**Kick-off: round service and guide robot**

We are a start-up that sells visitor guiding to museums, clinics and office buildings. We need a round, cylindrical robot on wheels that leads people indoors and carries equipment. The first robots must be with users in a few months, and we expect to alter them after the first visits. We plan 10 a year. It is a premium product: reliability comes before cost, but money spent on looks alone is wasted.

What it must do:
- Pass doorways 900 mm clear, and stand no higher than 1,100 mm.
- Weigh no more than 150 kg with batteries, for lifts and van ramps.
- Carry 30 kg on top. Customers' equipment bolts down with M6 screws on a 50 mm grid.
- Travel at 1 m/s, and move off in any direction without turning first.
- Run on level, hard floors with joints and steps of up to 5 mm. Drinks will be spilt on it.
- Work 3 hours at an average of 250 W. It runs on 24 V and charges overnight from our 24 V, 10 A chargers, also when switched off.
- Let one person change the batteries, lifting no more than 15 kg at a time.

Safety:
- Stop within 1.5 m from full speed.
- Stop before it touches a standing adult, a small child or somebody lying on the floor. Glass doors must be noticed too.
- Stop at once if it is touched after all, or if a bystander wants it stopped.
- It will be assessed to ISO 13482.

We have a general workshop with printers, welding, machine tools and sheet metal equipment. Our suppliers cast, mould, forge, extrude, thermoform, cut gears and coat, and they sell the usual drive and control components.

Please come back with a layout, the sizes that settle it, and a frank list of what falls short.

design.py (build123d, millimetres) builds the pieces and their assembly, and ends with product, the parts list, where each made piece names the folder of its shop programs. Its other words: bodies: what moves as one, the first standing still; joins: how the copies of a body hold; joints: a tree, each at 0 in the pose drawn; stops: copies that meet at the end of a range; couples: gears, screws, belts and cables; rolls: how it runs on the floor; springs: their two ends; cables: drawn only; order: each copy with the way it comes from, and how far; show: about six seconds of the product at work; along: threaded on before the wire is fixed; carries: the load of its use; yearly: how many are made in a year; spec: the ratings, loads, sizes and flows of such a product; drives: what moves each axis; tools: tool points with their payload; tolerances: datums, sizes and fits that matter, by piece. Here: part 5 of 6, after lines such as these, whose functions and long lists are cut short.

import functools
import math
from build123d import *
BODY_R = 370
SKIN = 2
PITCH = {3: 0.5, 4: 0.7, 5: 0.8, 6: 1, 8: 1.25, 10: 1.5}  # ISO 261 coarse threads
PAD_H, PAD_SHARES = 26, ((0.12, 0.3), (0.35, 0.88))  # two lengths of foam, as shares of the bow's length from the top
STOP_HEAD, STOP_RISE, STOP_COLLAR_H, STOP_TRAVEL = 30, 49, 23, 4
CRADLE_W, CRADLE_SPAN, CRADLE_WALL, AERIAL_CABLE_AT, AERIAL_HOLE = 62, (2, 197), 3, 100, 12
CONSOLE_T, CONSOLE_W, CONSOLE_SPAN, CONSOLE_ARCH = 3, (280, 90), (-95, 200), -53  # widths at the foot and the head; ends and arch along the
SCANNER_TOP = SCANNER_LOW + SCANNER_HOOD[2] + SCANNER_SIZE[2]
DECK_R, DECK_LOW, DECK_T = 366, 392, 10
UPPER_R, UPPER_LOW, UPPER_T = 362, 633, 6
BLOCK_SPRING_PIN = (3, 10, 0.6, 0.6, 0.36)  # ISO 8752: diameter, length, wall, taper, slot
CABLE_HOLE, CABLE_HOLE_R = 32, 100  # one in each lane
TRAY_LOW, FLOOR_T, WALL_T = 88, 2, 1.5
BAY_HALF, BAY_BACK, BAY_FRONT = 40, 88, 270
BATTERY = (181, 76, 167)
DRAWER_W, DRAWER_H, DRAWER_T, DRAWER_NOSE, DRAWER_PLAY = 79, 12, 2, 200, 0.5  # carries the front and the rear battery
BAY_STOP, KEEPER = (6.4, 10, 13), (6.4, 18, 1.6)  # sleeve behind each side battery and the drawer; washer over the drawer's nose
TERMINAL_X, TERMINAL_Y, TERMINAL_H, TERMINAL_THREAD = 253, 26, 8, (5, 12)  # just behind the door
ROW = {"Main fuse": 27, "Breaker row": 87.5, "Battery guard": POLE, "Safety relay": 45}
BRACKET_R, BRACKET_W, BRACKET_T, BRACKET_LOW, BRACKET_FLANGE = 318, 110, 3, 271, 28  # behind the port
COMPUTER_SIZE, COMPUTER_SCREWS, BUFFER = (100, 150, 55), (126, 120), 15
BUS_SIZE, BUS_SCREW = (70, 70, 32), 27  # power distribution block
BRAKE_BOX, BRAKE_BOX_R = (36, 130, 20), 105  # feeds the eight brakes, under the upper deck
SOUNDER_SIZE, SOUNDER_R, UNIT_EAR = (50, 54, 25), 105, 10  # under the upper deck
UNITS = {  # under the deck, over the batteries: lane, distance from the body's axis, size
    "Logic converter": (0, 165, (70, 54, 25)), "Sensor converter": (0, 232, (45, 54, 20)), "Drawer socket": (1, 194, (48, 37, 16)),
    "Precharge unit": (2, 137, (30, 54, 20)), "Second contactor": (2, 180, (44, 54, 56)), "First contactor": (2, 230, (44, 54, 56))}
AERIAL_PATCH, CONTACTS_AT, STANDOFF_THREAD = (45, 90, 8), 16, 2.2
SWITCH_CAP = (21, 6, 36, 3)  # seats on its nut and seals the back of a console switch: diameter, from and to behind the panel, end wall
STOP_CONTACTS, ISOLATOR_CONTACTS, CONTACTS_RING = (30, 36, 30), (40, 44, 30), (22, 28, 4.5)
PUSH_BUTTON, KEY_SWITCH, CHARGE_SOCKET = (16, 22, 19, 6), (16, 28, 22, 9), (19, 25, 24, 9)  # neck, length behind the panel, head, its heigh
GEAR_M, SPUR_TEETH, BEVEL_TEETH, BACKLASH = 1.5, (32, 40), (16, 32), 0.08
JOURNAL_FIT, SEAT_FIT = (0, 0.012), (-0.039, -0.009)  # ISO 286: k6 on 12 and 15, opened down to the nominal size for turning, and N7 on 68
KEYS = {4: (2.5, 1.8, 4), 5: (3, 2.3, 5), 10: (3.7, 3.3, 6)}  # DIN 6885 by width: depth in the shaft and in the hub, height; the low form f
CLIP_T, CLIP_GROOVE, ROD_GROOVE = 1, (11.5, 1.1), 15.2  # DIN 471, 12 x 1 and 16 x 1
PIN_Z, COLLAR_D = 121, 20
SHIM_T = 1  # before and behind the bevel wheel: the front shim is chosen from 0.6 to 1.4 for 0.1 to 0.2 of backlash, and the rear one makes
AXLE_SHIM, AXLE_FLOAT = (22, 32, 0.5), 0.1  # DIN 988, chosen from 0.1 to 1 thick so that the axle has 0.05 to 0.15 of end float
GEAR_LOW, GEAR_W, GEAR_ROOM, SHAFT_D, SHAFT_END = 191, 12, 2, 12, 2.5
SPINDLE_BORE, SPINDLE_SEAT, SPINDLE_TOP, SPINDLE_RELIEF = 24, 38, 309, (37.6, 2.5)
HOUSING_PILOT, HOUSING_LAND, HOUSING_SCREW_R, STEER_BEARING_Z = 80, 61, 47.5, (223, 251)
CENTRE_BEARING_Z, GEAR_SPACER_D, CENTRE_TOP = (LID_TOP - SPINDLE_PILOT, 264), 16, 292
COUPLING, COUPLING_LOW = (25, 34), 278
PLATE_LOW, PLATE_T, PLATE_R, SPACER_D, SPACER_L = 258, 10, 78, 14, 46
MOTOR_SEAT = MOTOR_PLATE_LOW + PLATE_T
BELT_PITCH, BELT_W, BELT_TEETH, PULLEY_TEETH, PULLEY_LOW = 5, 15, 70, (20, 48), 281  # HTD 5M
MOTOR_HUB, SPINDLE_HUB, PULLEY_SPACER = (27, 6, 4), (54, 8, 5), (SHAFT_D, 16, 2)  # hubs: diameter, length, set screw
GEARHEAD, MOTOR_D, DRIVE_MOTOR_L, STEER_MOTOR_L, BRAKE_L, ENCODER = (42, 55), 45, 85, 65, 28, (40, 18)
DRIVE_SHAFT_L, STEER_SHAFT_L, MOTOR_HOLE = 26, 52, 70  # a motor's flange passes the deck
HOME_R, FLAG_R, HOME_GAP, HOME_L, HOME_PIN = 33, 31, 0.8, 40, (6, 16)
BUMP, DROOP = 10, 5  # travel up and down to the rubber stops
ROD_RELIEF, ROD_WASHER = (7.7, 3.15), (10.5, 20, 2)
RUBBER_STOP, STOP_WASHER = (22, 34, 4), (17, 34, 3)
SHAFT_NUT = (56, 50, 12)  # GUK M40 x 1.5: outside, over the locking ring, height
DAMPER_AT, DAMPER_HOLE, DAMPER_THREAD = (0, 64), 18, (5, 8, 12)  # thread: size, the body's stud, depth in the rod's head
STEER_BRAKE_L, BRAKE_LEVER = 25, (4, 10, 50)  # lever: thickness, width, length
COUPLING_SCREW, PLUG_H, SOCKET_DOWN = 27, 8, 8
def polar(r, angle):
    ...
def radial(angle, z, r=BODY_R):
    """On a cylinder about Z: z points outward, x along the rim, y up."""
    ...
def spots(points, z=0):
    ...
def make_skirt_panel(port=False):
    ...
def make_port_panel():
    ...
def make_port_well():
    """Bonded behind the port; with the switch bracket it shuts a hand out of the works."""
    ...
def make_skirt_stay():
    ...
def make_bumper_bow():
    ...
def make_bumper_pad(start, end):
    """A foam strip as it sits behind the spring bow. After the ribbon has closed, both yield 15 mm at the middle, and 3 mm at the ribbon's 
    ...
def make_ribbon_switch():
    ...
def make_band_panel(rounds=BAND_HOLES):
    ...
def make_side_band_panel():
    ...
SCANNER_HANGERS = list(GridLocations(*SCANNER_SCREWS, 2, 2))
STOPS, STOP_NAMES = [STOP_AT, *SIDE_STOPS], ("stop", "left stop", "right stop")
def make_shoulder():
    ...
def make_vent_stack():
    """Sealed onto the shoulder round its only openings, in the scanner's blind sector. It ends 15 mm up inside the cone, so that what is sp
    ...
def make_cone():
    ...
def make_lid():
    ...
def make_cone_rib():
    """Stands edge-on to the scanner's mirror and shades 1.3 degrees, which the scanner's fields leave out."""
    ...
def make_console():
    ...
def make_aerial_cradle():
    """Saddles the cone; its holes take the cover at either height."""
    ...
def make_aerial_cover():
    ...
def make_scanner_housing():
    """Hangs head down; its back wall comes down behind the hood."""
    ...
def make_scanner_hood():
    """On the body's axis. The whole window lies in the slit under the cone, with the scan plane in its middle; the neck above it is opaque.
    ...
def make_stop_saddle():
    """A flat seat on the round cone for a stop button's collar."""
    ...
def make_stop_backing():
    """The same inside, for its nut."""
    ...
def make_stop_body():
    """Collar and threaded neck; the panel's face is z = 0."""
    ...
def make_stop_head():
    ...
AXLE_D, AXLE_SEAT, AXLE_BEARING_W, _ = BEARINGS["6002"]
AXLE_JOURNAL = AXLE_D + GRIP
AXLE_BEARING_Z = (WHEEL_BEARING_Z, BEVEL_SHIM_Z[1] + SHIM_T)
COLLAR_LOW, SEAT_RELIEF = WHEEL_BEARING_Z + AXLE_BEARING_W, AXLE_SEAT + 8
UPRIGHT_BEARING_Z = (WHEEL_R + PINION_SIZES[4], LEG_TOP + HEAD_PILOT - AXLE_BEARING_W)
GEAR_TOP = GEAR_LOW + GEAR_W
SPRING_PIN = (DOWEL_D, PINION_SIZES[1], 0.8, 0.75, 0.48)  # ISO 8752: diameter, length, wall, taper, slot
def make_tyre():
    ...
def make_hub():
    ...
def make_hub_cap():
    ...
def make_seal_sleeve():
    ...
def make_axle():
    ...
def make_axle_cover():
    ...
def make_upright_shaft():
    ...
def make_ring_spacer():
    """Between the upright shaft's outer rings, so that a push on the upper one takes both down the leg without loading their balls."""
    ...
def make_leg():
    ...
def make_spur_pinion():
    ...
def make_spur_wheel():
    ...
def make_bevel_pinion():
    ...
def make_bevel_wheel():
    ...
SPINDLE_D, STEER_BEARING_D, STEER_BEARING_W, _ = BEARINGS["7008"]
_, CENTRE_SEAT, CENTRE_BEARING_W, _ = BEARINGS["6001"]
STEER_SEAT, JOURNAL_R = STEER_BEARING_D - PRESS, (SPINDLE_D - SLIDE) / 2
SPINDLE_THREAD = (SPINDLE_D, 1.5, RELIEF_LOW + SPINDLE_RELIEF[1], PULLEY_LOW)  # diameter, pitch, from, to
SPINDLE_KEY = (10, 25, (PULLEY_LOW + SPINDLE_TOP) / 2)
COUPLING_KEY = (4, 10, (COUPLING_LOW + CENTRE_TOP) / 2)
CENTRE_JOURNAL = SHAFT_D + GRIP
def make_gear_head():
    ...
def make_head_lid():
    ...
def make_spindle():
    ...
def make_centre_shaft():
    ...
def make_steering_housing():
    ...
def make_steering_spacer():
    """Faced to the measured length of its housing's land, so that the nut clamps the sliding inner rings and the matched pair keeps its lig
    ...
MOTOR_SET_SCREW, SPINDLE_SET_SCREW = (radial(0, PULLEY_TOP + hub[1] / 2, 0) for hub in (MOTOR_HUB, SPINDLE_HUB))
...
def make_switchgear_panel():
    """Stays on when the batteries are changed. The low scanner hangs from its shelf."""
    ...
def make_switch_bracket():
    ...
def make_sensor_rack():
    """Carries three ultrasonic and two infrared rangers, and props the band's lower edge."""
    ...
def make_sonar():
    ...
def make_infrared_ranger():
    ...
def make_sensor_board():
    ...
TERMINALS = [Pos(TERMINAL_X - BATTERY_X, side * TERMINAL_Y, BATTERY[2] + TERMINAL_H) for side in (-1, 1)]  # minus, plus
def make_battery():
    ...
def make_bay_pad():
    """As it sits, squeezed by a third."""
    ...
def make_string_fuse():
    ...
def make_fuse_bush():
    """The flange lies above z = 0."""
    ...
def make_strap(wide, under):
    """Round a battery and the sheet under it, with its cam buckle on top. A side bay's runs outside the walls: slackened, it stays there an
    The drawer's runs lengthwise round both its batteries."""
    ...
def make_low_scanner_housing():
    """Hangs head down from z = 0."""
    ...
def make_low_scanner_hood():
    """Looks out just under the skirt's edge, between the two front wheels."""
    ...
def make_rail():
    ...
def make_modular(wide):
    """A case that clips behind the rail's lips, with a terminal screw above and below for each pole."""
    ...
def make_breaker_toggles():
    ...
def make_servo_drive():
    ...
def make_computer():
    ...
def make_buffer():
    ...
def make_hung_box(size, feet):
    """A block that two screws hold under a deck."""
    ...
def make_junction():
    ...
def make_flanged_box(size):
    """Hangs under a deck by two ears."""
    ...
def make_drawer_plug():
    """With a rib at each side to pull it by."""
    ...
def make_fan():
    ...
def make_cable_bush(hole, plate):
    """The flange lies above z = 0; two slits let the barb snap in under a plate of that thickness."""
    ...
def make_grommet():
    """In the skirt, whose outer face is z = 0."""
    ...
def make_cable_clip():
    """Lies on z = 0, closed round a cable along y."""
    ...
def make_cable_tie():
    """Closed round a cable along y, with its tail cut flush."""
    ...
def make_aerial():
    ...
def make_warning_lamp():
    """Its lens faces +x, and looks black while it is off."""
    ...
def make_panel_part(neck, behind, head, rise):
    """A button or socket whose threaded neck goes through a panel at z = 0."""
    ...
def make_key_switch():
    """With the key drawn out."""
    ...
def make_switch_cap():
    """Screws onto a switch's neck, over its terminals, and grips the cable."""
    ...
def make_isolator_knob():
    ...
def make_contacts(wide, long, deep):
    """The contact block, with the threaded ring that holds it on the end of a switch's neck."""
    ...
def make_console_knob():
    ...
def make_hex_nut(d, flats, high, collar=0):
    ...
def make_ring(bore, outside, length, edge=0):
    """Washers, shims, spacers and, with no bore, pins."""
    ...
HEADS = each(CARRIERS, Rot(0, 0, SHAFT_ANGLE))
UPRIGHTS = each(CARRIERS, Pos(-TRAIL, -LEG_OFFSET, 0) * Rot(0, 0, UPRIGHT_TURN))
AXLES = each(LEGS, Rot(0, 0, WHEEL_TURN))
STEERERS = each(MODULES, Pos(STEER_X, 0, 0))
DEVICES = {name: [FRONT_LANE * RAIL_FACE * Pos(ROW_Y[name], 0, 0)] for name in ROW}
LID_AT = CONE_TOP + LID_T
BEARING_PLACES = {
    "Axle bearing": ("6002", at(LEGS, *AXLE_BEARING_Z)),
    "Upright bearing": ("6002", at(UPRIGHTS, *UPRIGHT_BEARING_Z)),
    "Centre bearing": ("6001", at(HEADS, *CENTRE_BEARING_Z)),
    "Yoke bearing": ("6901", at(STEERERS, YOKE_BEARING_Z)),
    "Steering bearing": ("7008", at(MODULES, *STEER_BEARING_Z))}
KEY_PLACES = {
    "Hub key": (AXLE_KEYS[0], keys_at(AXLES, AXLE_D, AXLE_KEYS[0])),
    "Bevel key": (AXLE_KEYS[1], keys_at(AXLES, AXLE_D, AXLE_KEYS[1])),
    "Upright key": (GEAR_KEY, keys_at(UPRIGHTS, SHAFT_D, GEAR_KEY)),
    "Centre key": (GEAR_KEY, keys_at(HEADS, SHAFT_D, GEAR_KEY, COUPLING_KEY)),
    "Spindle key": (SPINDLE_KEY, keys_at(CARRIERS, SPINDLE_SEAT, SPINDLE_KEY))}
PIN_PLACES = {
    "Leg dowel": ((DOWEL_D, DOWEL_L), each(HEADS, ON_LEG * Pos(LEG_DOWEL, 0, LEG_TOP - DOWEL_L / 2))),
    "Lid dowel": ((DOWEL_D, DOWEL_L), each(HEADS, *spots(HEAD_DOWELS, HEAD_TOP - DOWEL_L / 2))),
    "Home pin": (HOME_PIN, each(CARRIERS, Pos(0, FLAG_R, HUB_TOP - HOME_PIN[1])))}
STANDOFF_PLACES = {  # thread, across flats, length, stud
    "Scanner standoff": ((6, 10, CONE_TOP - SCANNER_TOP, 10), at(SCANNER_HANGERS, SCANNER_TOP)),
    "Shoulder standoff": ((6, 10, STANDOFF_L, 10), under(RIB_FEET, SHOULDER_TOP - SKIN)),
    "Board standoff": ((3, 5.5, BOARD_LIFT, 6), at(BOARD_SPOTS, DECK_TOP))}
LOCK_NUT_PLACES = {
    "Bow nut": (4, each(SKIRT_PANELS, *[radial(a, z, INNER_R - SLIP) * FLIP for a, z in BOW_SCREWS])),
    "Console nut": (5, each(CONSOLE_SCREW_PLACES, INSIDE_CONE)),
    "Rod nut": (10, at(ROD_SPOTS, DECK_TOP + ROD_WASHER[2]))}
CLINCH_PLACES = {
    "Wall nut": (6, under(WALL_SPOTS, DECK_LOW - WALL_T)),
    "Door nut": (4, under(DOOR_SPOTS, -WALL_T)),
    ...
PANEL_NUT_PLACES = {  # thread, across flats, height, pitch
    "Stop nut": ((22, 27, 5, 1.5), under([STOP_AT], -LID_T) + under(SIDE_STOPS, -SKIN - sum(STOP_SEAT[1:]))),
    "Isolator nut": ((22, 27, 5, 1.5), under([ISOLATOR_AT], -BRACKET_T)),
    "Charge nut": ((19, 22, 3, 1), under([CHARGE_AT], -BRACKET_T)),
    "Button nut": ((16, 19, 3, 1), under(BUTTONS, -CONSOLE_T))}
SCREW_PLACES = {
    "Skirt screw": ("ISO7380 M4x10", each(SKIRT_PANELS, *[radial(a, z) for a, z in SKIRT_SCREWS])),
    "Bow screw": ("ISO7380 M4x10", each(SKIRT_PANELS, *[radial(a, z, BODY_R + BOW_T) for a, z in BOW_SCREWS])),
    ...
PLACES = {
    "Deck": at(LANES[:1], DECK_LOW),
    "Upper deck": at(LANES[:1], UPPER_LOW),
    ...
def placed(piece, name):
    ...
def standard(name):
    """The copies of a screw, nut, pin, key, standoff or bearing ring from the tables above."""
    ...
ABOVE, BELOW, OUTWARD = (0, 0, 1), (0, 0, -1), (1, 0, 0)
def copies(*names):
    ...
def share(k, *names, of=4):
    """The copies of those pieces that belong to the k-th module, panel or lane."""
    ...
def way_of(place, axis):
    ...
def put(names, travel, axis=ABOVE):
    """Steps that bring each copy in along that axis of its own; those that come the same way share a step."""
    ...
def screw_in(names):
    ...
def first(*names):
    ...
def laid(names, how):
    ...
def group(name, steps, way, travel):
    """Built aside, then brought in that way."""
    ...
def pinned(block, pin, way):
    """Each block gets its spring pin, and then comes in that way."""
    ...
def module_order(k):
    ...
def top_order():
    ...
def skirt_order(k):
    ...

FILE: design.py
def order():
    steps = first("Deck-1") + pinned("Panel block", "Block pin", BELOW)[:2 * len(SKIRT_BLOCKS)] + screw_in(copies("Skirt block bolt")) + put(copies("Deck bush"), 15)
    steps += put(copies("Bus block", "Bumper junction"), 10, BELOW) + screw_in(copies("Bus screw")) + screw_in(copies("Junction screw"))
    steps += put(copies(*UNITS, "Drawer plug"), 10, BELOW) + screw_in(copies("Unit screw")) + put(copies("Cable clip"), 10) + screw_in(copies("Clip screw"))
    for k in range(len(MODULES)):
        steps += group(f"module {k + 1}", module_order(k), BELOW, 160) + put(share(k, "Rod washer"), 17) + put(share(k, "Rod nut"), 15)
    steps += screw_in(copies("Damper screw"))
    bracket = first("Switch bracket-1") + put(["Isolator knob-1"], 18) + put(["Isolator nut-1"], 16) + put(["Isolator contacts-1"], 10, BELOW)
    bracket += put(["Charge socket-1"], 27) + put(["Charge nut-1"], 25)
    steps += group("isolator", bracket, way_of(BRACKET, OUTWARD), 10) + screw_in(copies("Bracket screw"))
    for k in range(len(LANES)):
        for side, wall in enumerate(share(k, "Right wall", "Left wall")):
            steps.append({"group": wall.lower(), "steps": first(wall) + put(share(2 * k + side, "Wall nut", "Door nut", of=2 * len(LANES)), 4)})
    tray = first("Tray floor-1") + put(copies("Bay stop nut"), 4)
    tray += [{"put": [f"@{wall.lower()}"], "from": list(ABOVE), "travel": 10} for wall in copies("Right wall", "Left wall")]
    # The welded tray is powder coated now, with its threads masked; foam and webbing only come after the oven
    tray += put(copies("Bay pad"), 10) + put(copies("Bay stop"), 10) + put(["Drawer keeper-1"], 10) + screw_in(copies("Bay stop screw"))
    tray += pinned("Foot block", "Foot pin", ABOVE) + screw_in(copies("Foot bolt")) + laid(copies("Battery strap"), "threaded")
    steps += group("tray", tray, BELOW, 400) + screw_in(copies("Wall bolt"))
    steps += put(copies("Servo drive"), 10) + screw_in(copies("Drive screw")) + put(copies("Buffer"), 12) + put(["Computer-1"], 10) + screw_in(copies("Computer screw"))
    steps += put(copies("Board standoff"), 8) + put(copies("Sensor board"), 10) + screw_in(copies("Board screw")) + put(copies("Warning lamp"), 10)
    for k in range(len(RACKS)):
        own = functools.partial(share, k, of=len(RACKS))
        rack = first(*own("Sensor rack")) + put(own("Ultrasonic ranger", "Infrared ranger"), 16) + screw_in(own("Ranger screw"))
        steps += group(f"rack {k + 1}", rack, ABOVE, 140) + screw_in(own("Rack screw"))
    steps += group("top", top_order(), ABOVE, 140) + screw_in(copies("Post foot bolt"))
    fuse = lambda k: put(share(k, "String fuse", of=2), 10) + put(share(k, "Fuse bush", of=2), 20) + screw_in(share(k, "Fuse bolt", of=2))
    panel = first("Switchgear panel-1") + put(copies("Rail nut"), 4) + put(["Low scanner housing-1", "Low scanner hood-1"], 10, BELOW) + screw_in(copies("Shelf screw"))
    panel += put(["Rail-1"], 10) + screw_in(copies("Rail screw"))
    panel += [step for name in ROW for step in put(copies(name, "Breaker toggles") if name == "Breaker row" else copies(name), 10)]
    steps += group("switchgear", panel, way_of(FRONT_LANE, OUTWARD), 110) + screw_in(share(3, "Door screw"))
    # The batteries come last, and leave the same way
    drawer = first("Battery drawer-1") + put(["Battery-2"], 10) + put(["Battery-4"], 10) + laid(["Drawer strap-1"], "threaded") + fuse(1)
    steps += group("side battery", first("Battery-1") + fuse(0), way_of(LANES[0], OUTWARD), 280) + put(["Battery-3"], 280, OUTWARD)
    steps += group("drawer", drawer, way_of(REAR_LANE, OUTWARD), DRAWER_NOSE + BODY_R) + put(copies("Battery door"), 110)
    steps += screw_in(copies("Door screw")[:3 * len(DOOR_SCREWS)])
    for k, panel in enumerate(("Band panel-1", "Side band panel-1", "Band panel-2", "Band panel-3")):
        steps += put([panel], 120, (*polar(1, 45), 0)) + screw_in(share(k, "Band screw")) + screw_in(share(k, "Seam screw"))
    return steps + screw_in(copies("Side screw")) + [step for k in range(len(SKIRT_PANELS)) for step in skirt_order(k)]


# ---- Pieces, bodies and joints

SHEET, PLATE, STEEL, SHAFT_STEEL = "aluminium 5052-H32", "aluminium 6061-T6", "mild steel S235", "alloy steel 42CrMo4"
GEAR_STEEL = "case-hardening steel 16MnCr5"
PAINT, BRIGHT = "black paint", "aluminium"
WHEEL_UNIT = "brushless gear motor 24 V 150 W, planetary 10:1, with spring brake 0.25 N m, latching hand release and encoder"
STEER_UNIT = "brushless gear motor 24 V 100 W, planetary 21:1, with spring brake 0.3 N m, latching hand release and absolute multi-turn encoder"
STOP_UNIT = "tall emergency stop button for a 22 mm hole, 2 NC, 24 V 3 A"
SAFETY_UNIT = (
    "configurable two-channel safety controller 24 V 6 W, CANopen Safety, speed monitor, inputs for two scanners, four-wire edges and contactor feedback, "
    "short-circuit-proof 4 A outputs")
SCANNER_UNIT = "safety laser scanner 24 V 8 W"
LOW_SCANNER_UNIT = "compact safety laser scanner 24 V 6 W, 270 degrees, 80 x 80 x 86"
CONTACTOR = "flange-mounted DC contactor 80 A with mirror contact, coil 24 V 4 W"
DRAWER_CONNECTOR = "keyed, finger-safe two-pole battery connector 50 A, socket and plug"
CIRCLIP = "circlip DIN 471 for a 12 mm shaft"
GUIDE_BUSH = "linear ball bush 16 x 28 x 37, standard, 774 N"
STEER_BEARING = "sealed angular contact ball bearing 7008, 40 x 68 x 15, universally matched, light preload"
DAMPER_UNIT = "miniature hydraulic damper 16 mm, double acting, 25 mm stroke, 2 N s/mm, M5 stud and tapped rod end"
RUBBER_RING = "rubber buffer ring 22 x 34 x 4, 70 Shore A, self-adhesive"
BLOCK_PIN_NAME = "slotted spring pin ISO 8752 3 x 10, heavy duty, 6.32 kN"
BREAKERS = "five-way circuit breaker 48 V, 16 A, 50 A, 2 A, 6 A and 10 A, with a busbar under ways 2 to 5"

MADE = {  # material, finish
    "Deck": (PLATE, BRIGHT), "Upper deck": (PLATE, BRIGHT), "Frame post": ("aluminium 6063-T6", BRIGHT), "Panel block": (PLATE, BRIGHT), "Foot block": (PLATE, BRIGHT),
    "Tray floor": (STEEL, PAINT), "Left wall": (STEEL, PAINT), "Right wall": (STEEL, PAINT), "Battery door": (STEEL, "#5c1a17 paint"),
    "Switchgear panel": (STEEL, "zinc steel"), "Switch bracket": (STEEL, PAINT), "Skirt panel": (SHEET, PAINT), "Port panel": (SHEET, PAINT),
    "Skirt stay": (PLATE, BRIGHT), "Bumper bow": ("stainless spring steel 301", PAINT), "Port well": ("PA12", "black plastic"), "Band panel": (SHEET, PAINT),
    "Side band panel": (SHEET, PAINT), "Shoulder": (SHEET, PAINT), "Cone": (SHEET, PAINT), "Lid": (SHEET, PAINT), "Cone rib": (STEEL, PAINT),
    "Console": (SHEET, PAINT), "Aerial cradle": ("PA12", "black plastic"), "Aerial cover": ("PA12", "white plastic"),
    "Sensor rack": ("PA12", "black plastic"), "Sensor board": ("FR4", "green plastic"), "Tyre": ("rubber", "dark grey rubber"), "Hub": (PLATE, BRIGHT), "Hub cap": (PLATE, BRIGHT),
    "Seal sleeve": ("steel C45", "steel"), "Axle": (SHAFT_STEEL, "steel"), "Leg": (PLATE, BRIGHT), "Axle cover": (PLATE, BRIGHT), "Upright shaft": (SHAFT_STEEL, "steel"),
    "Spur wheel": (GEAR_STEEL, "steel"), "Spur pinion": (GEAR_STEEL, "steel"), "Gear head": (PLATE, BRIGHT), "Head lid": (PLATE, BRIGHT),
    "Spindle": (SHAFT_STEEL, "steel"), "Centre shaft": (SHAFT_STEEL, "steel"), "Steering housing": (PLATE, BRIGHT), "Module plate": (PLATE, BRIGHT), "Motor plate": (PLATE, BRIGHT),
    "Plate post": (PLATE, BRIGHT), "Guide rod": ("bearing steel 100Cr6", "steel"), "Spring": ("spring steel", "zinc steel"), "Guide sleeve": (PLATE, BRIGHT),
    "Tension cam": (STEEL, "zinc steel"), "Ring spacer": (PLATE, BRIGHT), "Steering spacer": (PLATE, BRIGHT), "Pulley yoke": (PLATE, BRIGHT),
    "Vent stack": ("PA12", "black plastic"), "Battery drawer": (SHEET, BRIGHT),
    "Stop saddle": ("PA12", "black plastic"), "Stop backing": ("PA12", "black plastic")}
BOUGHT = {  # name as sold, material, finish, grams
    "Ribbon switch": ("ribbon safety edge switch 24 V, 21 x 7, 330 long, with a 5 mm four-wire lead and a field-wired M8 plug", "rubber", "#e6d22a rubber", 60),
    "Bumper pad": ("self-adhesive soft foam strip 20 x 22, white, 195 long", "foam", "white plastic", 3),
    "Short bumper pad": ("self-adhesive soft foam strip 20 x 22, white, 66 long", "foam", "white plastic", 1),
    "Console knob": ("star knob 28 with stud M5 x 14", "PA6", "black plastic", 14),
    "Push button": ("lit push button 16 mm, 1 NO, 24 V 2 A, with 24 V LED", "PC", "#8c1a14 plastic", 10),
    "Key switch": ("key switch 16 mm, spring return, 1 NO and 1 NC, 24 V 5 A", "stainless steel 304", "blackened steel", 30),
    "Switch cap": ("rear sealing cap M16 x 1 for a panel switch, IP67, for a 5 mm cable", "PA6", "black plastic", 4),
    "Warning lamp": ("self-adhesive amber LED marker lamp 24 V 1 W, smoked lens, 70 x 14, with lead", "PC", "#1e1a16 plastic", 15),
    "Sounder": ("warning sounder 24 V 2 W, 80 dB, with flasher for four lamps", "ABS", "grey plastic", 70),
    "Aerial": ("patch aerial 2.4 GHz with coaxial lead", "ABS", "white plastic", 30),
    "Scanner housing": (SCANNER_UNIT, "aluminium A380", "#e8c21a paint", 2900),
    "Scanner hood": (SCANNER_UNIT, "PC", "black plastic", 400),
    "Low scanner housing": (LOW_SCANNER_UNIT, "aluminium A380", "dark grey paint", 500),
    "Low scanner hood": (LOW_SCANNER_UNIT, "PC", "black plastic", 100),
    "Stop body": (STOP_UNIT, "PA6", "#e0b020 plastic", 16),
    "Stop head": (STOP_UNIT, "PA6", "#d8281c plastic", 12),
    "Stop contacts": (STOP_UNIT, "PA6", "grey plastic", 28),
    "Ultrasonic ranger": ("ultrasonic ranger module 5 V 15 mA, two 16 mm capsules", "FR4", "#3a3a3c plastic", 10),
    "Infrared ranger": ("infrared ranger 5 V 30 mA, 100 to 800 mm", "ABS", "#1c1c20 plastic", 4),
    "Servo drive": ("brushless servo drive 24 V 10 A, 25 A peak, CANopen Safety, safe torque off, separate logic supply", "aluminium", "#2f4f7f paint", 300),
    "Computer": ("industrial computer 12 V 40 W with CAN, RS-485 and radio", "aluminium", "dark grey paint", 1200),
    "Buffer": ("rubber buffer mount 15 x 15 M4, stud 10 mm and tapped hole", "rubber", "black rubber", 8),
    "Fan": ("fan 80 x 25, 12 V 2 W", "PBT-GF30", "black plastic", 80),
    "Bus block": ("two-pole distribution block 24 V 100 A, eight ways with self-resetting 20 A breakers", "PA6", "grey plastic", 260),
    "Brake box": ("distribution box 24 V 4 A, eight M8 sockets with suppressors", "PA6", "grey plastic", 130),
    "Bumper junction": ("junction block 24 V with four four-pole M8 sockets in series", "PA6", "#d8b820 plastic", 55),
    "Deck bush": ("nylon snap bush for a 32 mm hole, 10 mm panel", "PA6", "black plastic", 4),
    "Riser bush": ("nylon snap bush for a 32 mm hole, 6 mm panel", "PA6", "black plastic", 3),
    "Shoulder bush": ("nylon snap bush for a 32 mm hole, 2 mm panel", "PA6", "black plastic", 2),
    "Aerial bush": ("nylon snap bush for a 12 mm hole, 2 mm panel", "PA6", "black plastic", 0.3),
    "Skirt grommet": ("rubber grommet for an 8 mm hole, 8 x 5, 2 mm panel", "rubber", "black rubber", 0.4),
    "Cable tie": ("cable tie 2.5 x 100, nylon, 80 N", "PA6", "black plastic", 0.3),
    "Cable clip": ("nylon P-clip 5 mm, 10 wide, M4, black", "PA6", "black plastic", 0.7),
    "String fuse": ("battery terminal fuse 40 A 58 V", "PA6", "light grey plastic", 20),
    "Fuse bush": ("insulating shoulder bush for M5, 8 x 18, flange 16 x 4, glass-filled", "PBT-GF30", "black plastic", 2),
    "Block pin": (BLOCK_PIN_NAME, "spring steel", "blackened steel", 0.3),
    "Foot pin": (BLOCK_PIN_NAME, "spring steel", "blackened steel", 0.3),
    "Pinion pin": ("slotted spring pin ISO 8752 4 x 20, heavy duty, 11.24 kN", "spring steel", "blackened steel", 1.2),
    "Battery": ("sealed lead-acid battery 12 V 22 Ah", "ABS", "#26282b plastic", 6500),
    "Bay pad": ("self-adhesive foam strip 20 x 3, 160 long", "foam", "black rubber", 1),
    "Battery strap": ("webbing strap 25 mm with cam buckle", "fabric", "black plastic", 50),
    "Drawer strap": ("webbing strap 25 mm with cam buckle, 1.2 m", "fabric", "black plastic", 65),
    "Drawer socket": (DRAWER_CONNECTOR, "PC", "#b02018 plastic", 45),
    "Drawer plug": (DRAWER_CONNECTOR, "PC", "#b02018 plastic", 40),
    "Bay stop": ("aluminium spacer 6.4 x 10 x 13", "aluminium", BRIGHT, 1.6),
    "Drawer keeper": ("large washer ISO 7093 M6, 6.4 x 18 x 1.6", "steel", "zinc steel", 2.8),
    "Rail": ("top-hat rail EN 60715 35 x 7.5, 190 long", "steel", "zinc steel", 65),
    "Main fuse": ("fuse holder for rail with fuse 60 A 48 V", "PA6", "light grey plastic", 180),
    "Breaker row": (BREAKERS, "PA6", "white plastic", 620),
    "Breaker toggles": (BREAKERS, "PA6", "black plastic", 10),
    "Safety relay": (SAFETY_UNIT, "PA6", "light grey plastic", 280),
    "Battery guard": ("low-voltage disconnect for rail, 24 V 10 A, off under 21 V and on over 24.5 V, 1 mA when off", "PC", "light grey plastic", 70),
    "Logic converter": ("flange-mounted DC converter, 24 V to 12 V 60 W, cuts off under 21 V", "aluminium", BRIGHT, 200),
    "Sensor converter": ("flange-mounted DC converter, 24 V to 5 V 10 W, cuts off under 21 V", "aluminium", BRIGHT, 90),
    "First contactor": (CONTACTOR, "PA6", "black plastic", 230),
    "Second contactor": (CONTACTOR, "PA6", "black plastic", 230),
    "Precharge unit": ("precharge module 24 V, 10 ohm 25 W resistor with blocking diode", "aluminium", BRIGHT, 45),
    "Isolator knob": ("battery isolator switch 48 V 100 A", "PA6", "#8c1a14 plastic", 40),
    "Isolator contacts": ("battery isolator switch 48 V 100 A", "PA6", "black plastic", 130),
    "Charge socket": ("charge socket 24 V 10 A, M19, two poles and a drive inhibit pin", "brass C360", "steel", 24),
    "Lip seal": ("rotary shaft seal 20 x 35 x 7, type A, nbr", "rubber", "black rubber", 10),
    "Bevel wheel": ("case-hardened bevel gear, module 1.5, 32 teeth, bore 15 with keyway", GEAR_STEEL, "steel", 85),
    "Bevel pinion": ("case-hardened bevel gear, module 1.5, 16 teeth, bore 10 with pin hole", GEAR_STEEL, "steel", 34),
    "Bevel shim": ("shim ring 15 x 20 x 1, chosen for the gears' backlash", "spring steel", "steel", 1),
    "Axle shim": ("shim ring DIN 988 22 x 32 x 0.5, chosen for the end float", "spring steel", "steel", 1.7),
    "Pulley spacer": ("spacer sleeve 12 x 16 x 2", "steel C45", "steel", 1.4),
    "Damper body": (DAMPER_UNIT, "aluminium", "black paint", 50),
    "Damper rod": (DAMPER_UNIT, "steel", "steel", 22),
    "Gear spacer": ("spacer sleeve 12 x 16 x 7", "steel C45", "steel", 5),
    "Upright circlip": (CIRCLIP, "spring steel", "blackened steel", 0.5),
    "Centre circlip": (CIRCLIP, "spring steel", "blackened steel", 0.5),
    "Rod circlip": ("circlip DIN 471 for a 16 mm shaft", "spring steel", "blackened steel", 0.7),
    "Stop washer": ("flat washer BS 4320 form C M16, 17 x 34 x 3", "steel", "zinc steel", 16),
    "Bump stop": (RUBBER_RING, "rubber", "black rubber", 2.5),
    "Droop stop": (RUBBER_RING, "rubber", "black rubber", 2.5),
    "Coupling": ("flexible shaft coupling 25 x 34, bores 12 with keyway, 12 N m", "stainless steel 303", "steel", 90),
    "Spindle nut": ("self-locking shaft nut GUK M40 x 1.5", "steel C45", "blackened steel", 85),
    "Spindle pulley": ("timing pulley HTD 5M, 48 teeth, 15 wide, one flange, bore 38 with keyway 10 x 3.3, pin hole 6 H7", "aluminium", BRIGHT, 200),
    "Motor pulley": ("timing pulley HTD 5M, 20 teeth, 15 wide, one flange, bore 12 with keyway 4 x 1.8", "steel C45", "steel", 108),
    "Belt": ("timing belt round-tooth 5 mm, 15 wide, endless, 350 long, 70 teeth", "rubber", "black rubber", 18),
    "Lower bush": (GUIDE_BUSH, "bearing steel 100Cr6", "steel", 69),
    "Upper bush": (GUIDE_BUSH, "bearing steel 100Cr6", "steel", 69),
    "Wheel gearhead": (WHEEL_UNIT, "steel", "steel", 480),
    "Wheel motor shaft": (WHEEL_UNIT, "steel C45", "steel", 35),
    "Wheel motor": (WHEEL_UNIT, "steel", PAINT, 700),
    "Wheel brake": (WHEEL_UNIT, "steel", "dark grey paint", 220),
    "Wheel encoder": (WHEEL_UNIT, "PC", "black plastic", 50),
    "Steering gearhead": (STEER_UNIT, "steel", "steel", 480),
    "Steering motor shaft": (STEER_UNIT, "steel C45", "steel", 57),
    "Steering motor": (STEER_UNIT, "steel", PAINT, 530),
    "Steering brake": (STEER_UNIT, "steel", "dark grey paint", 210),
    "Steering encoder": (STEER_UNIT, "PC", "black plastic", 50),
    "Home switch": ("inductive proximity switch M8 x 1, 24 V, 2 mm range", "stainless steel 303", "steel", 14),
    **{name: (f"parallel key DIN6885 A {b} x {KEYS[b][2]} x {length}, steel C45", "steel C45", "steel", b * KEYS[b][2] * length / 140)
       for name, ((b, length, _), _) in KEY_PLACES.items()},
    **{name: (f"male-female hexagon standoff M{d} x {length} + {stud}", "steel", "zinc steel", flats**2 * length / 150)
       for name, ((d, flats, length, stud), _) in STANDOFF_PLACES.items()},
    **{name: (f"panel nut M{d} x {pitch}", "brass C360", "steel", (1.1 * flats**2 - d**2) * high / 150) for name, ((d, flats, high, pitch), _) in PANEL_NUT_PLACES.items()},
    "Steering bearing inner": (STEER_BEARING, "bearing steel 100Cr6", "steel", 65),
    "Steering bearing outer": (STEER_BEARING, "bearing steel 100Cr6", "steel", 125)}
STANDARD = {
    "Rod washer": "ISO7089 M10", "Home switch nut": "ISO4035 M8x1",
    **{name: size for name, (size, _) in SCREW_PLACES.items()},
    **{name: f"ISO10511 M{d}" for name, (d, _) in LOCK_NUT_PLACES.items()},
    **{name: f"CLINCH M{d}" for name, (d, _) in CLINCH_PLACES.items()},
    **{name: f"ISO2338 {d}x{length}" for name, ((d, length), _) in PIN_PLACES.items()},
    **{f"{name} {side}": f"BEARING {size}" for name, (size, _) in BEARING_PLACES.items() if size != "7008" for side in ("inner", "outer")}}


def thread(male, d, pitch, start, end, place=Location()):
    """Along the z of that place."""
    return {"male": male, "d": d, "pitch": pitch, "from": list((place * Pos(0, 0, start)).position), "to": list((place * Pos(0, 0, end)).position)}


THREADS = {
    "Console knob": [thread(True, 5, PITCH[5], 0, -14)],
    "Push button": [thread(True, PUSH_BUTTON[0], 1, 0, -PUSH_BUTTON[1])],
    "Key switch": [thread(True, KEY_SWITCH[0], 1, 1 - CONSOLE_T, -KEY_SWITCH[1])],
    "Switch cap": [thread(False, KEY_SWITCH[0], 1, -SWITCH_CAP[1], SWITCH_CAP[3] - SWITCH_CAP[2])],
    "Charge socket": [thread(True, CHARGE_SOCKET[0], 1, 0, -CHARGE_SOCKET[1])],
    "Stop body": [thread(True, 22, 1.5, 0, -CONTACTS_AT)],
    "Isolator knob": [thread(True, 22, 1.5, 1 - BRACKET_T, -CONTACTS_AT)],
    **{name: [thread(False, CONTACTS_RING[0], 1.5, CONTACTS_RING[2] - CONTACTS_AT, -CONTACTS_AT)] for name in ("Stop contacts", "Isolator contacts")},
    "Scanner housing": [thread(False, 6, PITCH[6], SCANNER_TOP, SCANNER_TOP - 12, hanger) for hanger in SCANNER_HANGERS],
    "Low scanner housing": [thread(False, 4, PITCH[4], 0, -8, spot) for spot in spots(LOW_SCANNER_CORNERS)],
    "Battery": [thread(False, TERMINAL_THREAD[0], PITCH[5], 0, -TERMINAL_THREAD[1], terminal) for terminal in TERMINALS],
    "Buffer": [thread(True, 4, PITCH[4], 0, -10), thread(False, 4, PITCH[4], BUFFER, BUFFER - 6)],
    "Coupling": [thread(False, 4, PITCH[4], COUPLING[0] / 2, SHAFT_D / 2 + KEYS[4][1], radial(0, COUPLING_SCREW, 0))],
    "Motor pulley": [thread(False, 4, PITCH[4], MOTOR_HUB[0] / 2, SHAFT_D / 2 + KEYS[4][1], MOTOR_SET_SCREW)],
    "Spindle pulley": [thread(False, 5, PITCH[5], SPINDLE_HUB[0] / 2, SPINDLE_SEAT / 2 + KEYS[SPINDLE_KEY[0]][1], SPINDLE_SET_SCREW)],
    "Spindle nut": [thread(False, *SPINDLE_THREAD[:2], 0, SHAFT_NUT[2])],
    "Home switch": [thread(True, 8, 1, 0, HOME_L - 6)],
    "Damper body": [thread(True, 5, PITCH[5], 0, -DAMPER_THREAD[1])],
    "Damper rod": [thread(False, 5, PITCH[5], 0, -DAMPER_THREAD[2])],
    **{name: [thread(True, d, PITCH[d], 0, -stud), thread(False, d, PITCH[d], length, length - STANDOFF_THREAD * d)]
       for name, ((d, _, length, stud), _) in STANDOFF_PLACES.items()},
    **{name: [thread(False, d, pitch, 0, high)] for name, ((d, _, high, pitch), _) in PANEL_NUT_PLACES.items()}}


def pieces():
    entries = {name: {"folder": name.lower().replace(" ", "_"), "material": material, "finish": finish} for name, (material, finish) in MADE.items()}
    entries |= {name: dict(zip(("bought", "material", "finish", "grams"), entry)) for name, entry in BOUGHT.items()}
    entries |= {name: {"bought": size, "finish": "zinc steel"} for name, size in STANDARD.items()}
    for name in BEARING_PLACES:
        entries[f"{name} inner"]["finish"] = entries[f"{name} outer"]["finish"] = "steel"
    for name, threads in THREADS.items():
        entries[name]["threads"] = threads
    for name in ("Belt", "Battery strap", "Drawer strap", "Cable tie", "Skirt grommet"):
        entries[name]["flexible"] = True
    return entries


MODULE_BODIES = {
    "slider": (
        "Module plate", "Motor plate", "Plate post", "Lower post screw", "Upper post screw", "Guide sleeve", "Lower bush", "Upper bush", "Steering housing", "Housing screw",
        "Steering bearing outer", "Wheel gearhead", "Wheel motor", "Wheel brake", "Wheel encoder", "Steering gearhead", "Steering motor", "Steering brake", "Steering encoder",
        "Motor screw", "Tension cam", "Cam screw", "Home switch", "Home switch nut", "Belt", "Pulley yoke", "Yoke screw", "Yoke bearing outer", "Damper body"),
    "carrier": (
        "Spindle", "Spindle screw", "Spindle nut", "Spindle key", "Spindle pulley", "Spindle pulley screw", "Home pin", "Steering bearing inner", "Head lid", "Head screw",
        "Lid dowel", "Gear head", "Leg", "Leg screw", "Leg dowel", "Axle cover", "Cover screw", "Lip seal", "Axle bearing outer", "Upright bearing outer", "Centre bearing outer",
        "Ring spacer", "Steering spacer", "Case screw", "Axle shim"),
    "road wheel": ("Tyre", "Hub", "Hub cap", "Cap screw", "Hub key", "Seal sleeve", "Axle", "Axle bearing inner", "Bevel wheel", "Bevel key", "Bevel shim"),
    "upright shaft": ("Upright shaft", "Upright bearing inner", "Bevel pinion", "Pinion pin", "Spur wheel", "Upright key", "Upright circlip"),
    "centre shaft": ("Centre shaft", "Centre bearing inner", "Spur pinion", "Gear spacer", "Centre key", "Centre circlip", "Coupling", "Coupling screw", "Wheel motor shaft"),
    "steering rotor": ("Steering motor shaft", "Motor pulley", "Motor pulley screw", "Pulley spacer", "Yoke bearing inner")}
NUMBERS = range(1, len(MODULES) + 1)


def joined(piece, host, how):
    """Each copy of a piece with the copy of its host that it lies on."""
    count, hosts = len(PLACES[piece]), copies(host)
    return [[copy, hosts[k * len(hosts) // count], how] for k, copy in enumerate(copies(piece))]


def joins():
    """Welds are TIG stitches. Stays and the port's well are bonded with acrylic on bare faces, the vent's stack and the stop buttons' saddles with a bead of sealant, and the ball bushes
    with retaining compound; ribbons, pads, rubber stops, aerials and lamps stick by their own tape."""
    # Bought rings, pins, dowels, seals and clinch nuts bring their own oversize and are drawn as they sit
    # Screws of the modules go in with thread locker, the lid's plugs with soft sealant, and the gear case is closed with liquid gasket: none of these is listed
    pressed = [
        ("Axle bearing inner", "Axle"), ("Upright bearing inner", "Upright shaft"), ("Centre bearing inner", "Centre shaft"), ("Yoke bearing inner", "Steering motor shaft"),
        ("Steering bearing outer", "Steering housing"), ("Lip seal", "Leg"),
        ("Leg dowel", "Leg"), ("Lid dowel", "Gear head"), ("Pinion pin", "Upright shaft"), ("Home pin", "Spindle pulley"), ("Block pin", "Panel block"),
        ("Foot pin", "Foot block"), ("Rail nut", "Switchgear panel"), ("Rib foot nut", "Cone rib"), ("Rib head nut", "Cone rib"), ("Seam nut", "Shoulder"),
        ("Bay stop nut", "Tray floor")]
    others = [
        ("Left wall", "Tray floor", "weld"), ("Right wall", "Tray floor", "weld"), ("Lid", "Cone", "weld"), ("Tyre", "Hub", "overmould"),
        ("Lower bush", "Guide sleeve", "glue"), ("Upper bush", "Guide sleeve", "glue"), ("Bump stop", "Guide rod", "glue"), ("Droop stop", "Stop washer", "glue"),
        ("Port well", "Port panel", "glue"), ("Vent stack", "Shoulder", "glue"), ("Stop saddle", "Cone", "glue"), ("Warning lamp", "Deck", "glue"),
        ("Ribbon switch", "Bumper bow", "glue"), ("Aerial", "Aerial cover", "glue"),
        ("Deck bush", "Deck", "snap"), ("Riser bush", "Upper deck", "snap"), ("Shoulder bush", "Shoulder", "snap"), ("Aerial bush", "Cone", "snap")]
    on_skirt = [("Skirt stay", "glue"), ("Bumper pad", "glue"), ("Short bumper pad", "glue"), ("Skirt grommet", "snap")]
    return [
        *[join for piece, host in pressed for join in joined(piece, host, "press")],
        *[join for entry in others for join in joined(*entry)],
        *[[copy, panel, how] for k, panel in enumerate(copies("Skirt panel", "Port panel")) for name, how in on_skirt for copy in share(k, name)],
        *[[f"{name}-1", "Rail-1", "snap"] for name in DEVICES],
        *[[pad, f"{('Right', 'Left')[k % 2]} wall-{k // 2 + 1}", "glue"] for k, pad in enumerate(copies("Bay pad"))],
        *[[nut, f"{('Right', 'Left')[k // 2 % 2]} wall-{k // 4 + 1}", "press"] for name in ("Wall nut", "Door nut") for k, nut in enumerate(copies(name))]]


def pressed_seats(drawn, nominal, limits, middles, face):
    """The limits of the seats at those heights. Datums are the face at that radius and height, and the first seat."""
    points = [[-drawn / 2, 0, z] for z in middles]
    size = [round(nominal + limit - drawn, 3) for limit in limits]
    return {"datums": [[-face[0], 0, face[1]], points[0]], "features": [{"at": point, "size": size} for point in points]}


def tolerances():
    middles = lambda lows, width: [z + width / 2 for z in lows]
    collar_r = (AXLE_D + COLLAR_D) / 4
    return {
        "Axle": pressed_seats(AXLE_JOURNAL, AXLE_D, JOURNAL_FIT, middles(AXLE_BEARING_Z, AXLE_BEARING_W), (collar_r, COLLAR_LOW)),
        "Upright shaft": pressed_seats(AXLE_JOURNAL, AXLE_D, JOURNAL_FIT, middles(UPRIGHT_BEARING_Z, AXLE_BEARING_W), (collar_r, UPRIGHT_BEARING_Z[1])),
        "Centre shaft": pressed_seats(CENTRE_JOURNAL, SHAFT_D, JOURNAL_FIT, middles(CENTRE_BEARING_Z[:1], CENTRE_BEARING_W), (SHAFT_D / 3, CENTRE_TOP)),
        "Steering housing": pressed_seats(STEER_SEAT, STEER_BEARING_D, SEAT_FIT, middles(STEER_BEARING_Z, STEER_BEARING_W), (HOUSING_SCREW_R, PLATE_LOW))}


def hinge(name, on, moves, place, z):
    return {"name": name, "type": "hinge", "on": on, "moves": moves, "at": list((place * Pos(0, 0, z)).position), "axis": way_of(place, ABOVE)}


def module_joints(n):
    """The suspension is drawn between empty (-0.9) and laden (+0.9). With 42 N/mm and 2 N s/mm, all wheels keep 120 N or more when the laden robot ramps down;
    in an emergency stop the leading wheel just reaches the rubber stop."""
    k, slider, carrier = n - 1, f"slider {n}", f"carrier {n}"
    return [
        {**hinge(f"suspension {n}", "frame", slider, MODULES[k], MOTOR_SEAT), "type": "slide", "range": [-DROOP, BUMP]},
        hinge(f"steer {n}", slider, carrier, MODULES[k], STEER_BEARING_Z[1]),
        hinge(f"wheel {n}", carrier, f"road wheel {n}", AXLES[k], 0),
        hinge(f"upright turn {n}", carrier, f"upright shaft {n}", UPRIGHTS[k], GEAR_LOW),
        hinge(f"centre turn {n}", carrier, f"centre shaft {n}", HEADS[k], GEAR_LOW),
        hinge(f"rotor turn {n}", slider, f"steering rotor {n}", STEERERS[k], MOTOR_SEAT)]


def module_couples(n):
    return [
        {"follows": f"upright turn {n}", "drive": f"wheel {n}", "ratio": -BEVEL_TEETH[1] / BEVEL_TEETH[0], "between": [f"Bevel pinion-{n}", f"Bevel wheel-{n}"]},
        {"follows": f"centre turn {n}", "drive": f"upright turn {n}", "ratio": -SPUR_TEETH[1] / SPUR_TEETH[0], "between": [f"Spur pinion-{n}", f"Spur wheel-{n}"]},
        {"follows": f"rotor turn {n}", "drive": f"steer {n}", "between": [f"Motor pulley-{n}", f"Spindle pulley-{n}"], "belt": f"Belt-{n}"}]


def module_drives(n):
    """At 3,000 rpm the wheel motor gives 0.48 N m through 25:1, and the steering motor 0.32 N m through 50.4:1.
    The wheel's brake holds 6.25 N m: all four park the laden robot on a slope of 1 in 6, and stop it without tipping. The steering's brake holds 15 N m."""
    return [
        {"joint": f"wheel {n}", "by": [f"Wheel gearhead-{n}", f"Wheel motor shaft-{n}"], "rated": 9, "peak": 18, "speed": 720, "brake": True, "with": f"steer {n}"},
        {"joint": f"steer {n}", "by": [f"Steering gearhead-{n}", f"Steering motor shaft-{n}"], "rated": 8, "peak": 15, "speed": 355, "brake": True}]


def module_stops(n):
    rod = share(n - 1, "Guide rod")[0].rpartition("-")[2]
    return [
        {"joint": f"suspension {n}", "at": BUMP, "between": [f"Guide sleeve-{rod}", f"Bump stop-{rod}"]},
        {"joint": f"suspension {n}", "at": -DROOP, "between": [f"Guide sleeve-{rod}", f"Droop stop-{rod}"]}]


def all_four(joint, *values):
    return {f"{joint} {n}": values[(n - 1) % len(values)] for n in NUMBERS}


if __name__ == "__main__":
    assembly = Compound(children=[
        *placed(make_deck(), "Deck"),  # Deck
        *placed(make_upper_deck(), "Upper deck"),  # Upper deck
        *placed(make_frame_post(), "Frame post"),  # Frame post
        *placed(make_panel_block(), "Panel block"),  # Panel block
        *placed(make_foot_block(), "Foot block"),  # Foot block
        *placed(make_spring_pin(*BLOCK_SPRING_PIN), "Block pin"),  # Block pin
        *placed(make_spring_pin(*BLOCK_SPRING_PIN), "Foot pin"),  # Foot pin
        *placed(make_tray_floor(), "Tray floor"),  # Tray floor
        *placed(make_left_wall(), "Left wall"),  # Left wall
        *placed(make_right_wall(), "Right wall"),  # Right wall
        *placed(make_battery_door(), "Battery door"),  # Battery door
        *placed(make_battery_drawer(), "Battery drawer"),  # Battery drawer
        *placed(make_ring(*BAY_STOP), "Bay stop"),  # Bay stop
        *placed(make_ring(*KEEPER), "Drawer keeper"),  # Drawer keeper
        *placed(make_switchgear_panel(), "Switchgear panel"),  # Switchgear panel
        *placed(make_switch_bracket(), "Switch bracket"),  # Switch bracket
        *placed(make_skirt_panel(), "Skirt panel"),  # Skirt panel
        *placed(make_port_panel(), "Port panel"),  # Port panel
        *placed(make_port_well(), "Port well"),  # Port well
        *placed(make_skirt_stay(), "Skirt stay"),  # Skirt stay
        *placed(make_bumper_bow(), "Bumper bow"),  # Bumper bow
        *placed(make_bumper_pad(*PAD_SHARES[1]), "Bumper pad"),  # Bumper pad
        *placed(make_bumper_pad(*PAD_SHARES[0]), "Short bumper pad"),  # Short bumper pad
        *placed(make_ribbon_switch(), "Ribbon switch"),  # Ribbon switch
        *placed(make_band_panel(), "Band panel"),  # Band panel
        *placed(make_side_band_panel(), "Side band panel"),  # Side band panel
        *placed(make_shoulder(), "Shoulder"),  # Shoulder
        *placed(make_cone(), "Cone"),  # Cone
        *placed(make_lid(), "Lid"),  # Lid
        *placed(make_cone_rib(), "Cone rib"),  # Cone rib
        *placed(make_console(), "Console"),  # Console
        *placed(make_console_knob(), "Console knob"),  # Console knob
        *placed(make_panel_part(*PUSH_BUTTON), "Push button"),  # Push button
        *placed(make_key_switch(), "Key switch"),  # Key switch
        *placed(make_switch_cap(), "Switch cap"),  # Switch cap
        *placed(make_aerial_cradle(), "Aerial cradle"),  # Aerial cradle
        *placed(make_aerial_cover(), "Aerial cover"),  # Aerial cover
        *placed(make_aerial(), "Aerial"),  # Aerial
        *placed(make_warning_lamp(), "Warning lamp"),  # Warning lamp
        *placed(make_scanner_housing(), "Scanner housing"),  # Scanner housing
        *placed(make_scanner_hood(), "Scanner hood"),  # Scanner hood
        *placed(make_low_scanner_housing(), "Low scanner housing"),  # Low scanner housing
        *placed(make_low_scanner_hood(), "Low scanner hood"),  # Low scanner hood
        *placed(make_stop_body(), "Stop body"),  # Stop body
        *placed(make_stop_head(), "Stop head"),  # Stop head
        *placed(make_contacts(*STOP_CONTACTS), "Stop contacts"),  # Stop contacts
        *placed(make_stop_saddle(), "Stop saddle"),  # Stop saddle
        *placed(make_stop_backing(), "Stop backing"),  # Stop backing
        *placed(make_sensor_rack(), "Sensor rack"),  # Sensor rack
        *placed(make_sonar(), "Ultrasonic ranger"),  # Ultrasonic ranger
        *placed(make_infrared_ranger(), "Infrared ranger"),  # Infrared ranger
        *placed(make_sensor_board(), "Sensor board"),  # Sensor board
        *placed(make_servo_drive(), "Servo drive"),  # Servo drive
        *placed(make_computer(), "Computer"),  # Computer
        *placed(make_buffer(), "Buffer"),  # Buffer
        *placed(make_fan(), "Fan"),  # Fan
        *placed(make_vent_stack(), "Vent stack"),  # Vent stack
        *placed(make_flanged_box(SOUNDER_SIZE), "Sounder"),  # Sounder
        *placed(make_hung_box(BUS_SIZE, BUS_FEET), "Bus block"),  # Bus block
        *placed(make_hung_box(BRAKE_BOX, BRAKE_BOX_FEET), "Brake box"),  # Brake box
        *placed(make_junction(), "Bumper junction"),  # Bumper junction
        *placed(make_cable_bush(CABLE_HOLE, DECK_T), "Deck bush"),  # Deck bush
        *placed(make_cable_bush(CABLE_HOLE, UPPER_T), "Riser bush"),  # Riser bush
        *placed(make_cable_bush(CABLE_HOLE, SKIN), "Shoulder bush"),  # Shoulder bush
        *placed(make_cable_bush(AERIAL_HOLE, SKIN), "Aerial bush"),  # Aerial bush
        *placed(make_grommet(), "Skirt grommet"),  # Skirt grommet
        *placed(make_cable_tie(), "Cable tie"),  # Cable tie
        *placed(make_cable_clip(), "Cable clip"),  # Cable clip
        *placed(make_battery(), "Battery"),  # Battery
        *placed(make_bay_pad(), "Bay pad"),  # Bay pad
        *placed(make_string_fuse(), "String fuse"),  # String fuse
        *placed(make_fuse_bush(), "Fuse bush"),  # Fuse bush
        *placed(make_strap(2 * (BAY_HALF + WALL_T), FLOOR_T), "Battery strap"),  # Battery strap
        *placed(make_strap(2 * BATTERY[0], DRAWER_T), "Drawer strap"),  # Drawer strap
        *placed(make_flanged_box(UNITS["Drawer socket"][2]), "Drawer socket"),  # Drawer socket
        *placed(make_drawer_plug(), "Drawer plug"),  # Drawer plug
        *placed(make_rail(), "Rail"),  # Rail
        *placed(make_modular(ROW["Main fuse"]), "Main fuse"),  # Main fuse
        *placed(make_modular(ROW["Breaker row"]), "Breaker row"),  # Breaker row
        *placed(make_modular(ROW["Battery guard"]), "Battery guard"),  # Battery guard
        *placed(make_modular(ROW["Safety relay"]), "Safety relay"),  # Safety relay
        *placed(make_flanged_box(UNITS["Logic converter"][2]), "Logic converter"),  # Logic converter
        *placed(make_flanged_box(UNITS["Second contactor"][2]), "Second contactor"),  # Second contactor

        *placed(make_flanged_box(UNITS["First contactor"][2]), "First contactor"),  # First contactor
        *placed(make_flanged_box(UNITS["Precharge unit"][2]), "Precharge unit"),  # Precharge unit
        *placed(make_flanged_box(UNITS["Sensor converter"][2]), "Sensor converter"),  # Sensor converter
        *placed(make_breaker_toggles(), "Breaker toggles"),  # Breaker toggles
        *placed(make_isolator_knob(), "Isolator knob"),  # Isolator knob
        *placed(make_contacts(*ISOLATOR_CONTACTS), "Isolator contacts"),  # Isolator contacts
        *placed(make_panel_part(*CHARGE_SOCKET), "Charge socket"),  # Charge socket
        *placed(make_tyre(), "Tyre"),  # Tyre
        *placed(make_hub(), "Hub"),  # Hub
        *placed(make_hub_cap(), "Hub cap"),  # Hub cap
        *placed(make_seal_sleeve(), "Seal sleeve"),  # Seal sleeve
        *placed(make_lip_seal(), "Lip seal"),  # Lip seal
        *placed(make_axle(), "Axle"),  # Axle
        *placed(make_bevel_wheel(), "Bevel wheel"),  # Bevel wheel
        *placed(make_ring(AXLE_JOURNAL, COLLAR_D, SHIM_T), "Bevel shim"),  # Bevel shim
        *placed(make_leg(), "Leg"),  # Leg
        *placed(make_axle_cover(), "Axle cover"),  # Axle cover
        *placed(make_ring(*AXLE_SHIM), "Axle shim"),  # Axle shim
        *placed(make_upright_shaft(), "Upright shaft"),  # Upright shaft
        *placed(make_ring_spacer(), "Ring spacer"),  # Ring spacer
        *placed(make_bevel_pinion(), "Bevel pinion"),  # Bevel pinion
        *placed(make_spring_pin(*SPRING_PIN), "Pinion pin"),  # Pinion pin
        *placed(make_spur_wheel(), "Spur wheel"),  # Spur wheel
        *placed(make_circlip(), "Upright circlip"),  # Upright circlip
        *placed(make_gear_head(), "Gear head"),  # Gear head
        *placed(make_head_lid(), "Head lid"),  # Head lid
        *placed(make_spindle(), "Spindle"),  # Spindle
        *placed(make_centre_shaft(), "Centre shaft"),  # Centre shaft
        *placed(make_spur_pinion(), "Spur pinion"),  # Spur pinion
        *placed(make_ring(SHAFT_D, GEAR_SPACER_D, CENTRE_BEARING_Z[0] - GEAR_TOP), "Gear spacer"),  # Gear spacer
        *placed(make_circlip(), "Centre circlip"),  # Centre circlip
        *placed(make_coupling(), "Coupling"),  # Coupling
        *placed(make_shaft_nut(), "Spindle nut"),  # Spindle nut
        *placed(make_spindle_pulley(), "Spindle pulley"),  # Spindle pulley
        *placed(make_motor_pulley(), "Motor pulley"),  # Motor pulley
        *placed(make_ring(*PULLEY_SPACER), "Pulley spacer"),  # Pulley spacer
        *placed(make_pulley_yoke(), "Pulley yoke"),  # Pulley yoke
        *placed(make_belt(), "Belt"),  # Belt
        *placed(make_steering_housing(), "Steering housing"),  # Steering housing
        *placed(make_steering_spacer(), "Steering spacer"),  # Steering spacer
        *placed(make_module_plate(), "Module plate"),  # Module plate
        *placed(make_motor_plate(), "Motor plate"),  # Motor plate
        *placed(make_plate_post(), "Plate post"),  # Plate post
        *placed(make_tension_cam(), "Tension cam"),  # Tension cam
        *placed(make_guide_sleeve(), "Guide sleeve"),  # Guide sleeve
        *placed(make_guide_bush(), "Lower bush"),  # Lower bush
        *placed(make_guide_bush(), "Upper bush"),  # Upper bush
        *placed(make_guide_rod(), "Guide rod"),  # Guide rod
        *placed(make_spring(), "Spring"),  # Spring
        *placed(make_damper_body(), "Damper body"),  # Damper body
        *placed(make_damper_rod(), "Damper rod"),  # Damper rod
        *placed(make_ring(*RUBBER_STOP), "Bump stop"),  # Bump stop
        *placed(make_ring(*RUBBER_STOP), "Droop stop"),  # Droop stop
        *placed(make_ring(*STOP_WASHER), "Stop washer"),  # Stop washer
        *placed(make_circlip(ROD_GROOVE), "Rod circlip"),  # Rod circlip
        *placed(make_ring(*ROD_WASHER), "Rod washer"),  # Rod washer
        *placed(make_gearhead(), "Wheel gearhead"),  # Wheel gearhead
        *placed(make_output_shaft(DRIVE_SHAFT_L, COUPLING_KEY[1]), "Wheel motor shaft"),  # Wheel motor shaft
        *placed(make_motor_case(DRIVE_MOTOR_L), "Wheel motor"),  # Wheel motor
        *placed(make_brake(BRAKE_L), "Wheel brake"),  # Wheel brake
        *placed(make_encoder(), "Wheel encoder"),  # Wheel encoder
        *placed(make_gearhead(), "Steering gearhead"),  # Steering gearhead
        *placed(make_output_shaft(STEER_SHAFT_L, SPINDLE_KEY[1], PULLEY_LOW + STEER_SHAFT_L - MOTOR_SEAT), "Steering motor shaft"),  # Steering motor shaft
        *placed(make_motor_case(STEER_MOTOR_L), "Steering motor"),  # Steering motor
        *placed(make_brake(STEER_BRAKE_L), "Steering brake"),  # Steering brake
        *placed(make_encoder(), "Steering encoder"),  # Steering encoder
        *placed(make_home_switch(), "Home switch"),  # Home switch
        *placed(make_hex_nut(8, 13, 4), "Home switch nut"),  # Home switch nut
        *standard("Axle bearing inner"),  # Axle bearing inner
        *standard("Axle bearing outer"),  # Axle bearing outer
        *standard("Upright bearing inner"),  # Upright bearing inner
        *standard("Upright bearing outer"),  # Upright bearing outer
        *standard("Centre bearing inner"),  # Centre bearing inner
        *standard("Centre bearing outer"),  # Centre bearing outer
        *standard("Yoke bearing inner"),  # Yoke bearing inner
        *standard("Yoke bearing outer"),  # Yoke bearing outer
        *standard("Steering bearing inner"),  # Steering bearing inner
        *standard("Steering bearing outer"),  # Steering bearing outer
        *standard("Hub key"),  # Hub key
        *standard("Bevel key"),  # Bevel key
        *standard("Upright key"),  # Upright key
        *standard("Centre key"),  # Centre key
        *standard("Spindle key"),  # Spindle key
        *standard("Leg dowel"),  # Leg dowel
        *standard("Lid dowel"),  # Lid dowel
        *standard("Home pin"),  # Home pin
        *standard("Scanner standoff"),  # Scanner standoff
        *standard("Shoulder standoff"),  # Shoulder standoff
        *standard("Board standoff"),  # Board standoff
        *standard("Bow nut"),  # Bow nut
        *standard("Console nut"),  # Console nut
        *standard("Rod nut"),  # Rod nut
        *standard("Wall nut"),  # Wall nut
        *standard("Door nut"),  # Door nut
        *standard("Rail nut"),  # Rail nut
        *standard("Bay stop nut"),  # Bay stop nut
        *standard("Rib foot nut"),  # Rib foot nut
        *standard("Rib head nut"),  # Rib head nut
        *standard("Seam nut"),  # Seam nut
        *standard("Stop nut"),  # Stop nut
        *standard("Isolator nut"),  # Isolator nut
        *standard("Charge nut"),  # Charge nut
        *standard("Button nut"),  # Button nut
        *standard("Skirt screw"),  # Skirt screw
        *standard("Bow screw"),  # Bow screw
        *standard("Band screw"),  # Band screw
        *standard("Seam screw"),  # Seam screw
        *standard("Side screw"),  # Side screw
        *standard("Lid screw"),  # Lid screw
        *standard("Lid plug"),  # Lid plug
        *standard("Console screw"),  # Console screw
        *standard("Aerial screw"),  # Aerial screw
        *standard("Standoff screw"),  # Standoff screw
        *standard("Skirt block bolt"),  # Skirt block bolt
        *standard("Band block bolt"),  # Band block bolt
        *standard("Foot bolt"),  # Foot bolt
        *standard("Wall bolt"),  # Wall bolt
        *standard("Post head bolt"),  # Post head bolt
        *standard("Post foot bolt"),  # Post foot bolt
        *standard("Door screw"),  # Door screw
        *standard("Rail screw"),  # Rail screw
        *standard("Bracket screw"),  # Bracket screw
        *standard("Clip screw"),  # Clip screw
        *standard("Fuse bolt"),  # Fuse bolt
        *standard("Brake box screw"),  # Brake box screw
        *standard("Bus screw"),  # Bus screw
        *standard("Junction screw"),  # Junction screw
        *standard("Fan screw"),  # Fan screw
        *standard("Sounder screw"),  # Sounder screw
        *standard("Unit screw"),  # Unit screw
        *standard("Shelf screw"),  # Shelf screw
        *standard("Bay stop screw"),  # Bay stop screw
        *standard("Drive screw"),  # Drive screw
        *standard("Computer screw"),  # Computer screw
        *standard("Rack screw"),  # Rack screw
        *standard("Ranger screw"),  # Ranger screw
        *standard("Board screw"),  # Board screw
        *standard("Cap screw"),  # Cap screw
        *standard("Cover screw"),  # Cover screw
        *standard("Leg screw"),  # Leg screw
        *standard("Head screw"),  # Head screw
        *standard("Case screw"),  # Case screw
        *standard("Spindle screw"),  # Spindle screw
        *standard("Housing screw"),  # Housing screw
        *standard("Lower post screw"),  # Lower post screw
        *standard("Upper post screw"),  # Upper post screw
        *standard("Motor screw"),  # Motor screw
        *standard("Yoke screw"),  # Yoke screw
        *standard("Damper screw"),  # Damper screw
        *standard("Cam screw"),  # Cam screw
        *standard("Coupling screw"),  # Coupling screw
        *standard("Motor pulley screw"),  # Motor pulley screw
        *standard("Spindle pulley screw"),  # Spindle pulley screw
    ])

product = {
    "name": "Round service and guide robot",
    "yearly": 10,
    "pieces": pieces(),
    "bodies": {
        "frame": ["Deck-1"],
        **{f"{body} {n}": share(n - 1, *names) for n in NUMBERS for body, names in MODULE_BODIES.items()},
        **{f"{name} head": [head] for name, head in zip(STOP_NAMES, copies("Stop head"))}},
    "joins": joins(),
    "tolerances": tolerances(),
    # The isolator's knob, the breakers' toggles, the console's buttons and the fan's rotor move inside their units and have no joints here
    "joints": [
        *[joint for n in NUMBERS for joint in module_joints(n)],
        *[{"name": name, "type": "slide", "on": "frame", "moves": f"{name} head", "at": list(place.position), "axis": way_of(place, BELOW), "range": [0, STOP_TRAVEL]}
          for name, place in zip(STOP_NAMES, STOPS)]],
    "stops": [stop for n in NUMBERS for stop in module_stops(n)],
    "couples": [couple for n in NUMBERS for couple in module_couples(n)],
    "springs": [
        {"copy": copy, "from": [f"slider {k // len(RODS) + 1}", list((rod * Pos(0, 0, MOTOR_SEAT)).position)], "to": ["frame", list((rod * Pos(0, 0, DECK_LOW)).position)]}
        for k, (copy, rod) in enumerate(zip(copies("Spring"), ROD_SPOTS))],
    "drives": [drive for n in NUMBERS for drive in module_drives(n)],
    "rolls": {"along": [0, -1, 0], "wheels": [[f"wheel {n}", f"Tyre-{n}"] for n in NUMBERS]},
    "tools": [{"on": "Lid-1", "at": [0, 0, LID_AT], "payload_kg": 30}],
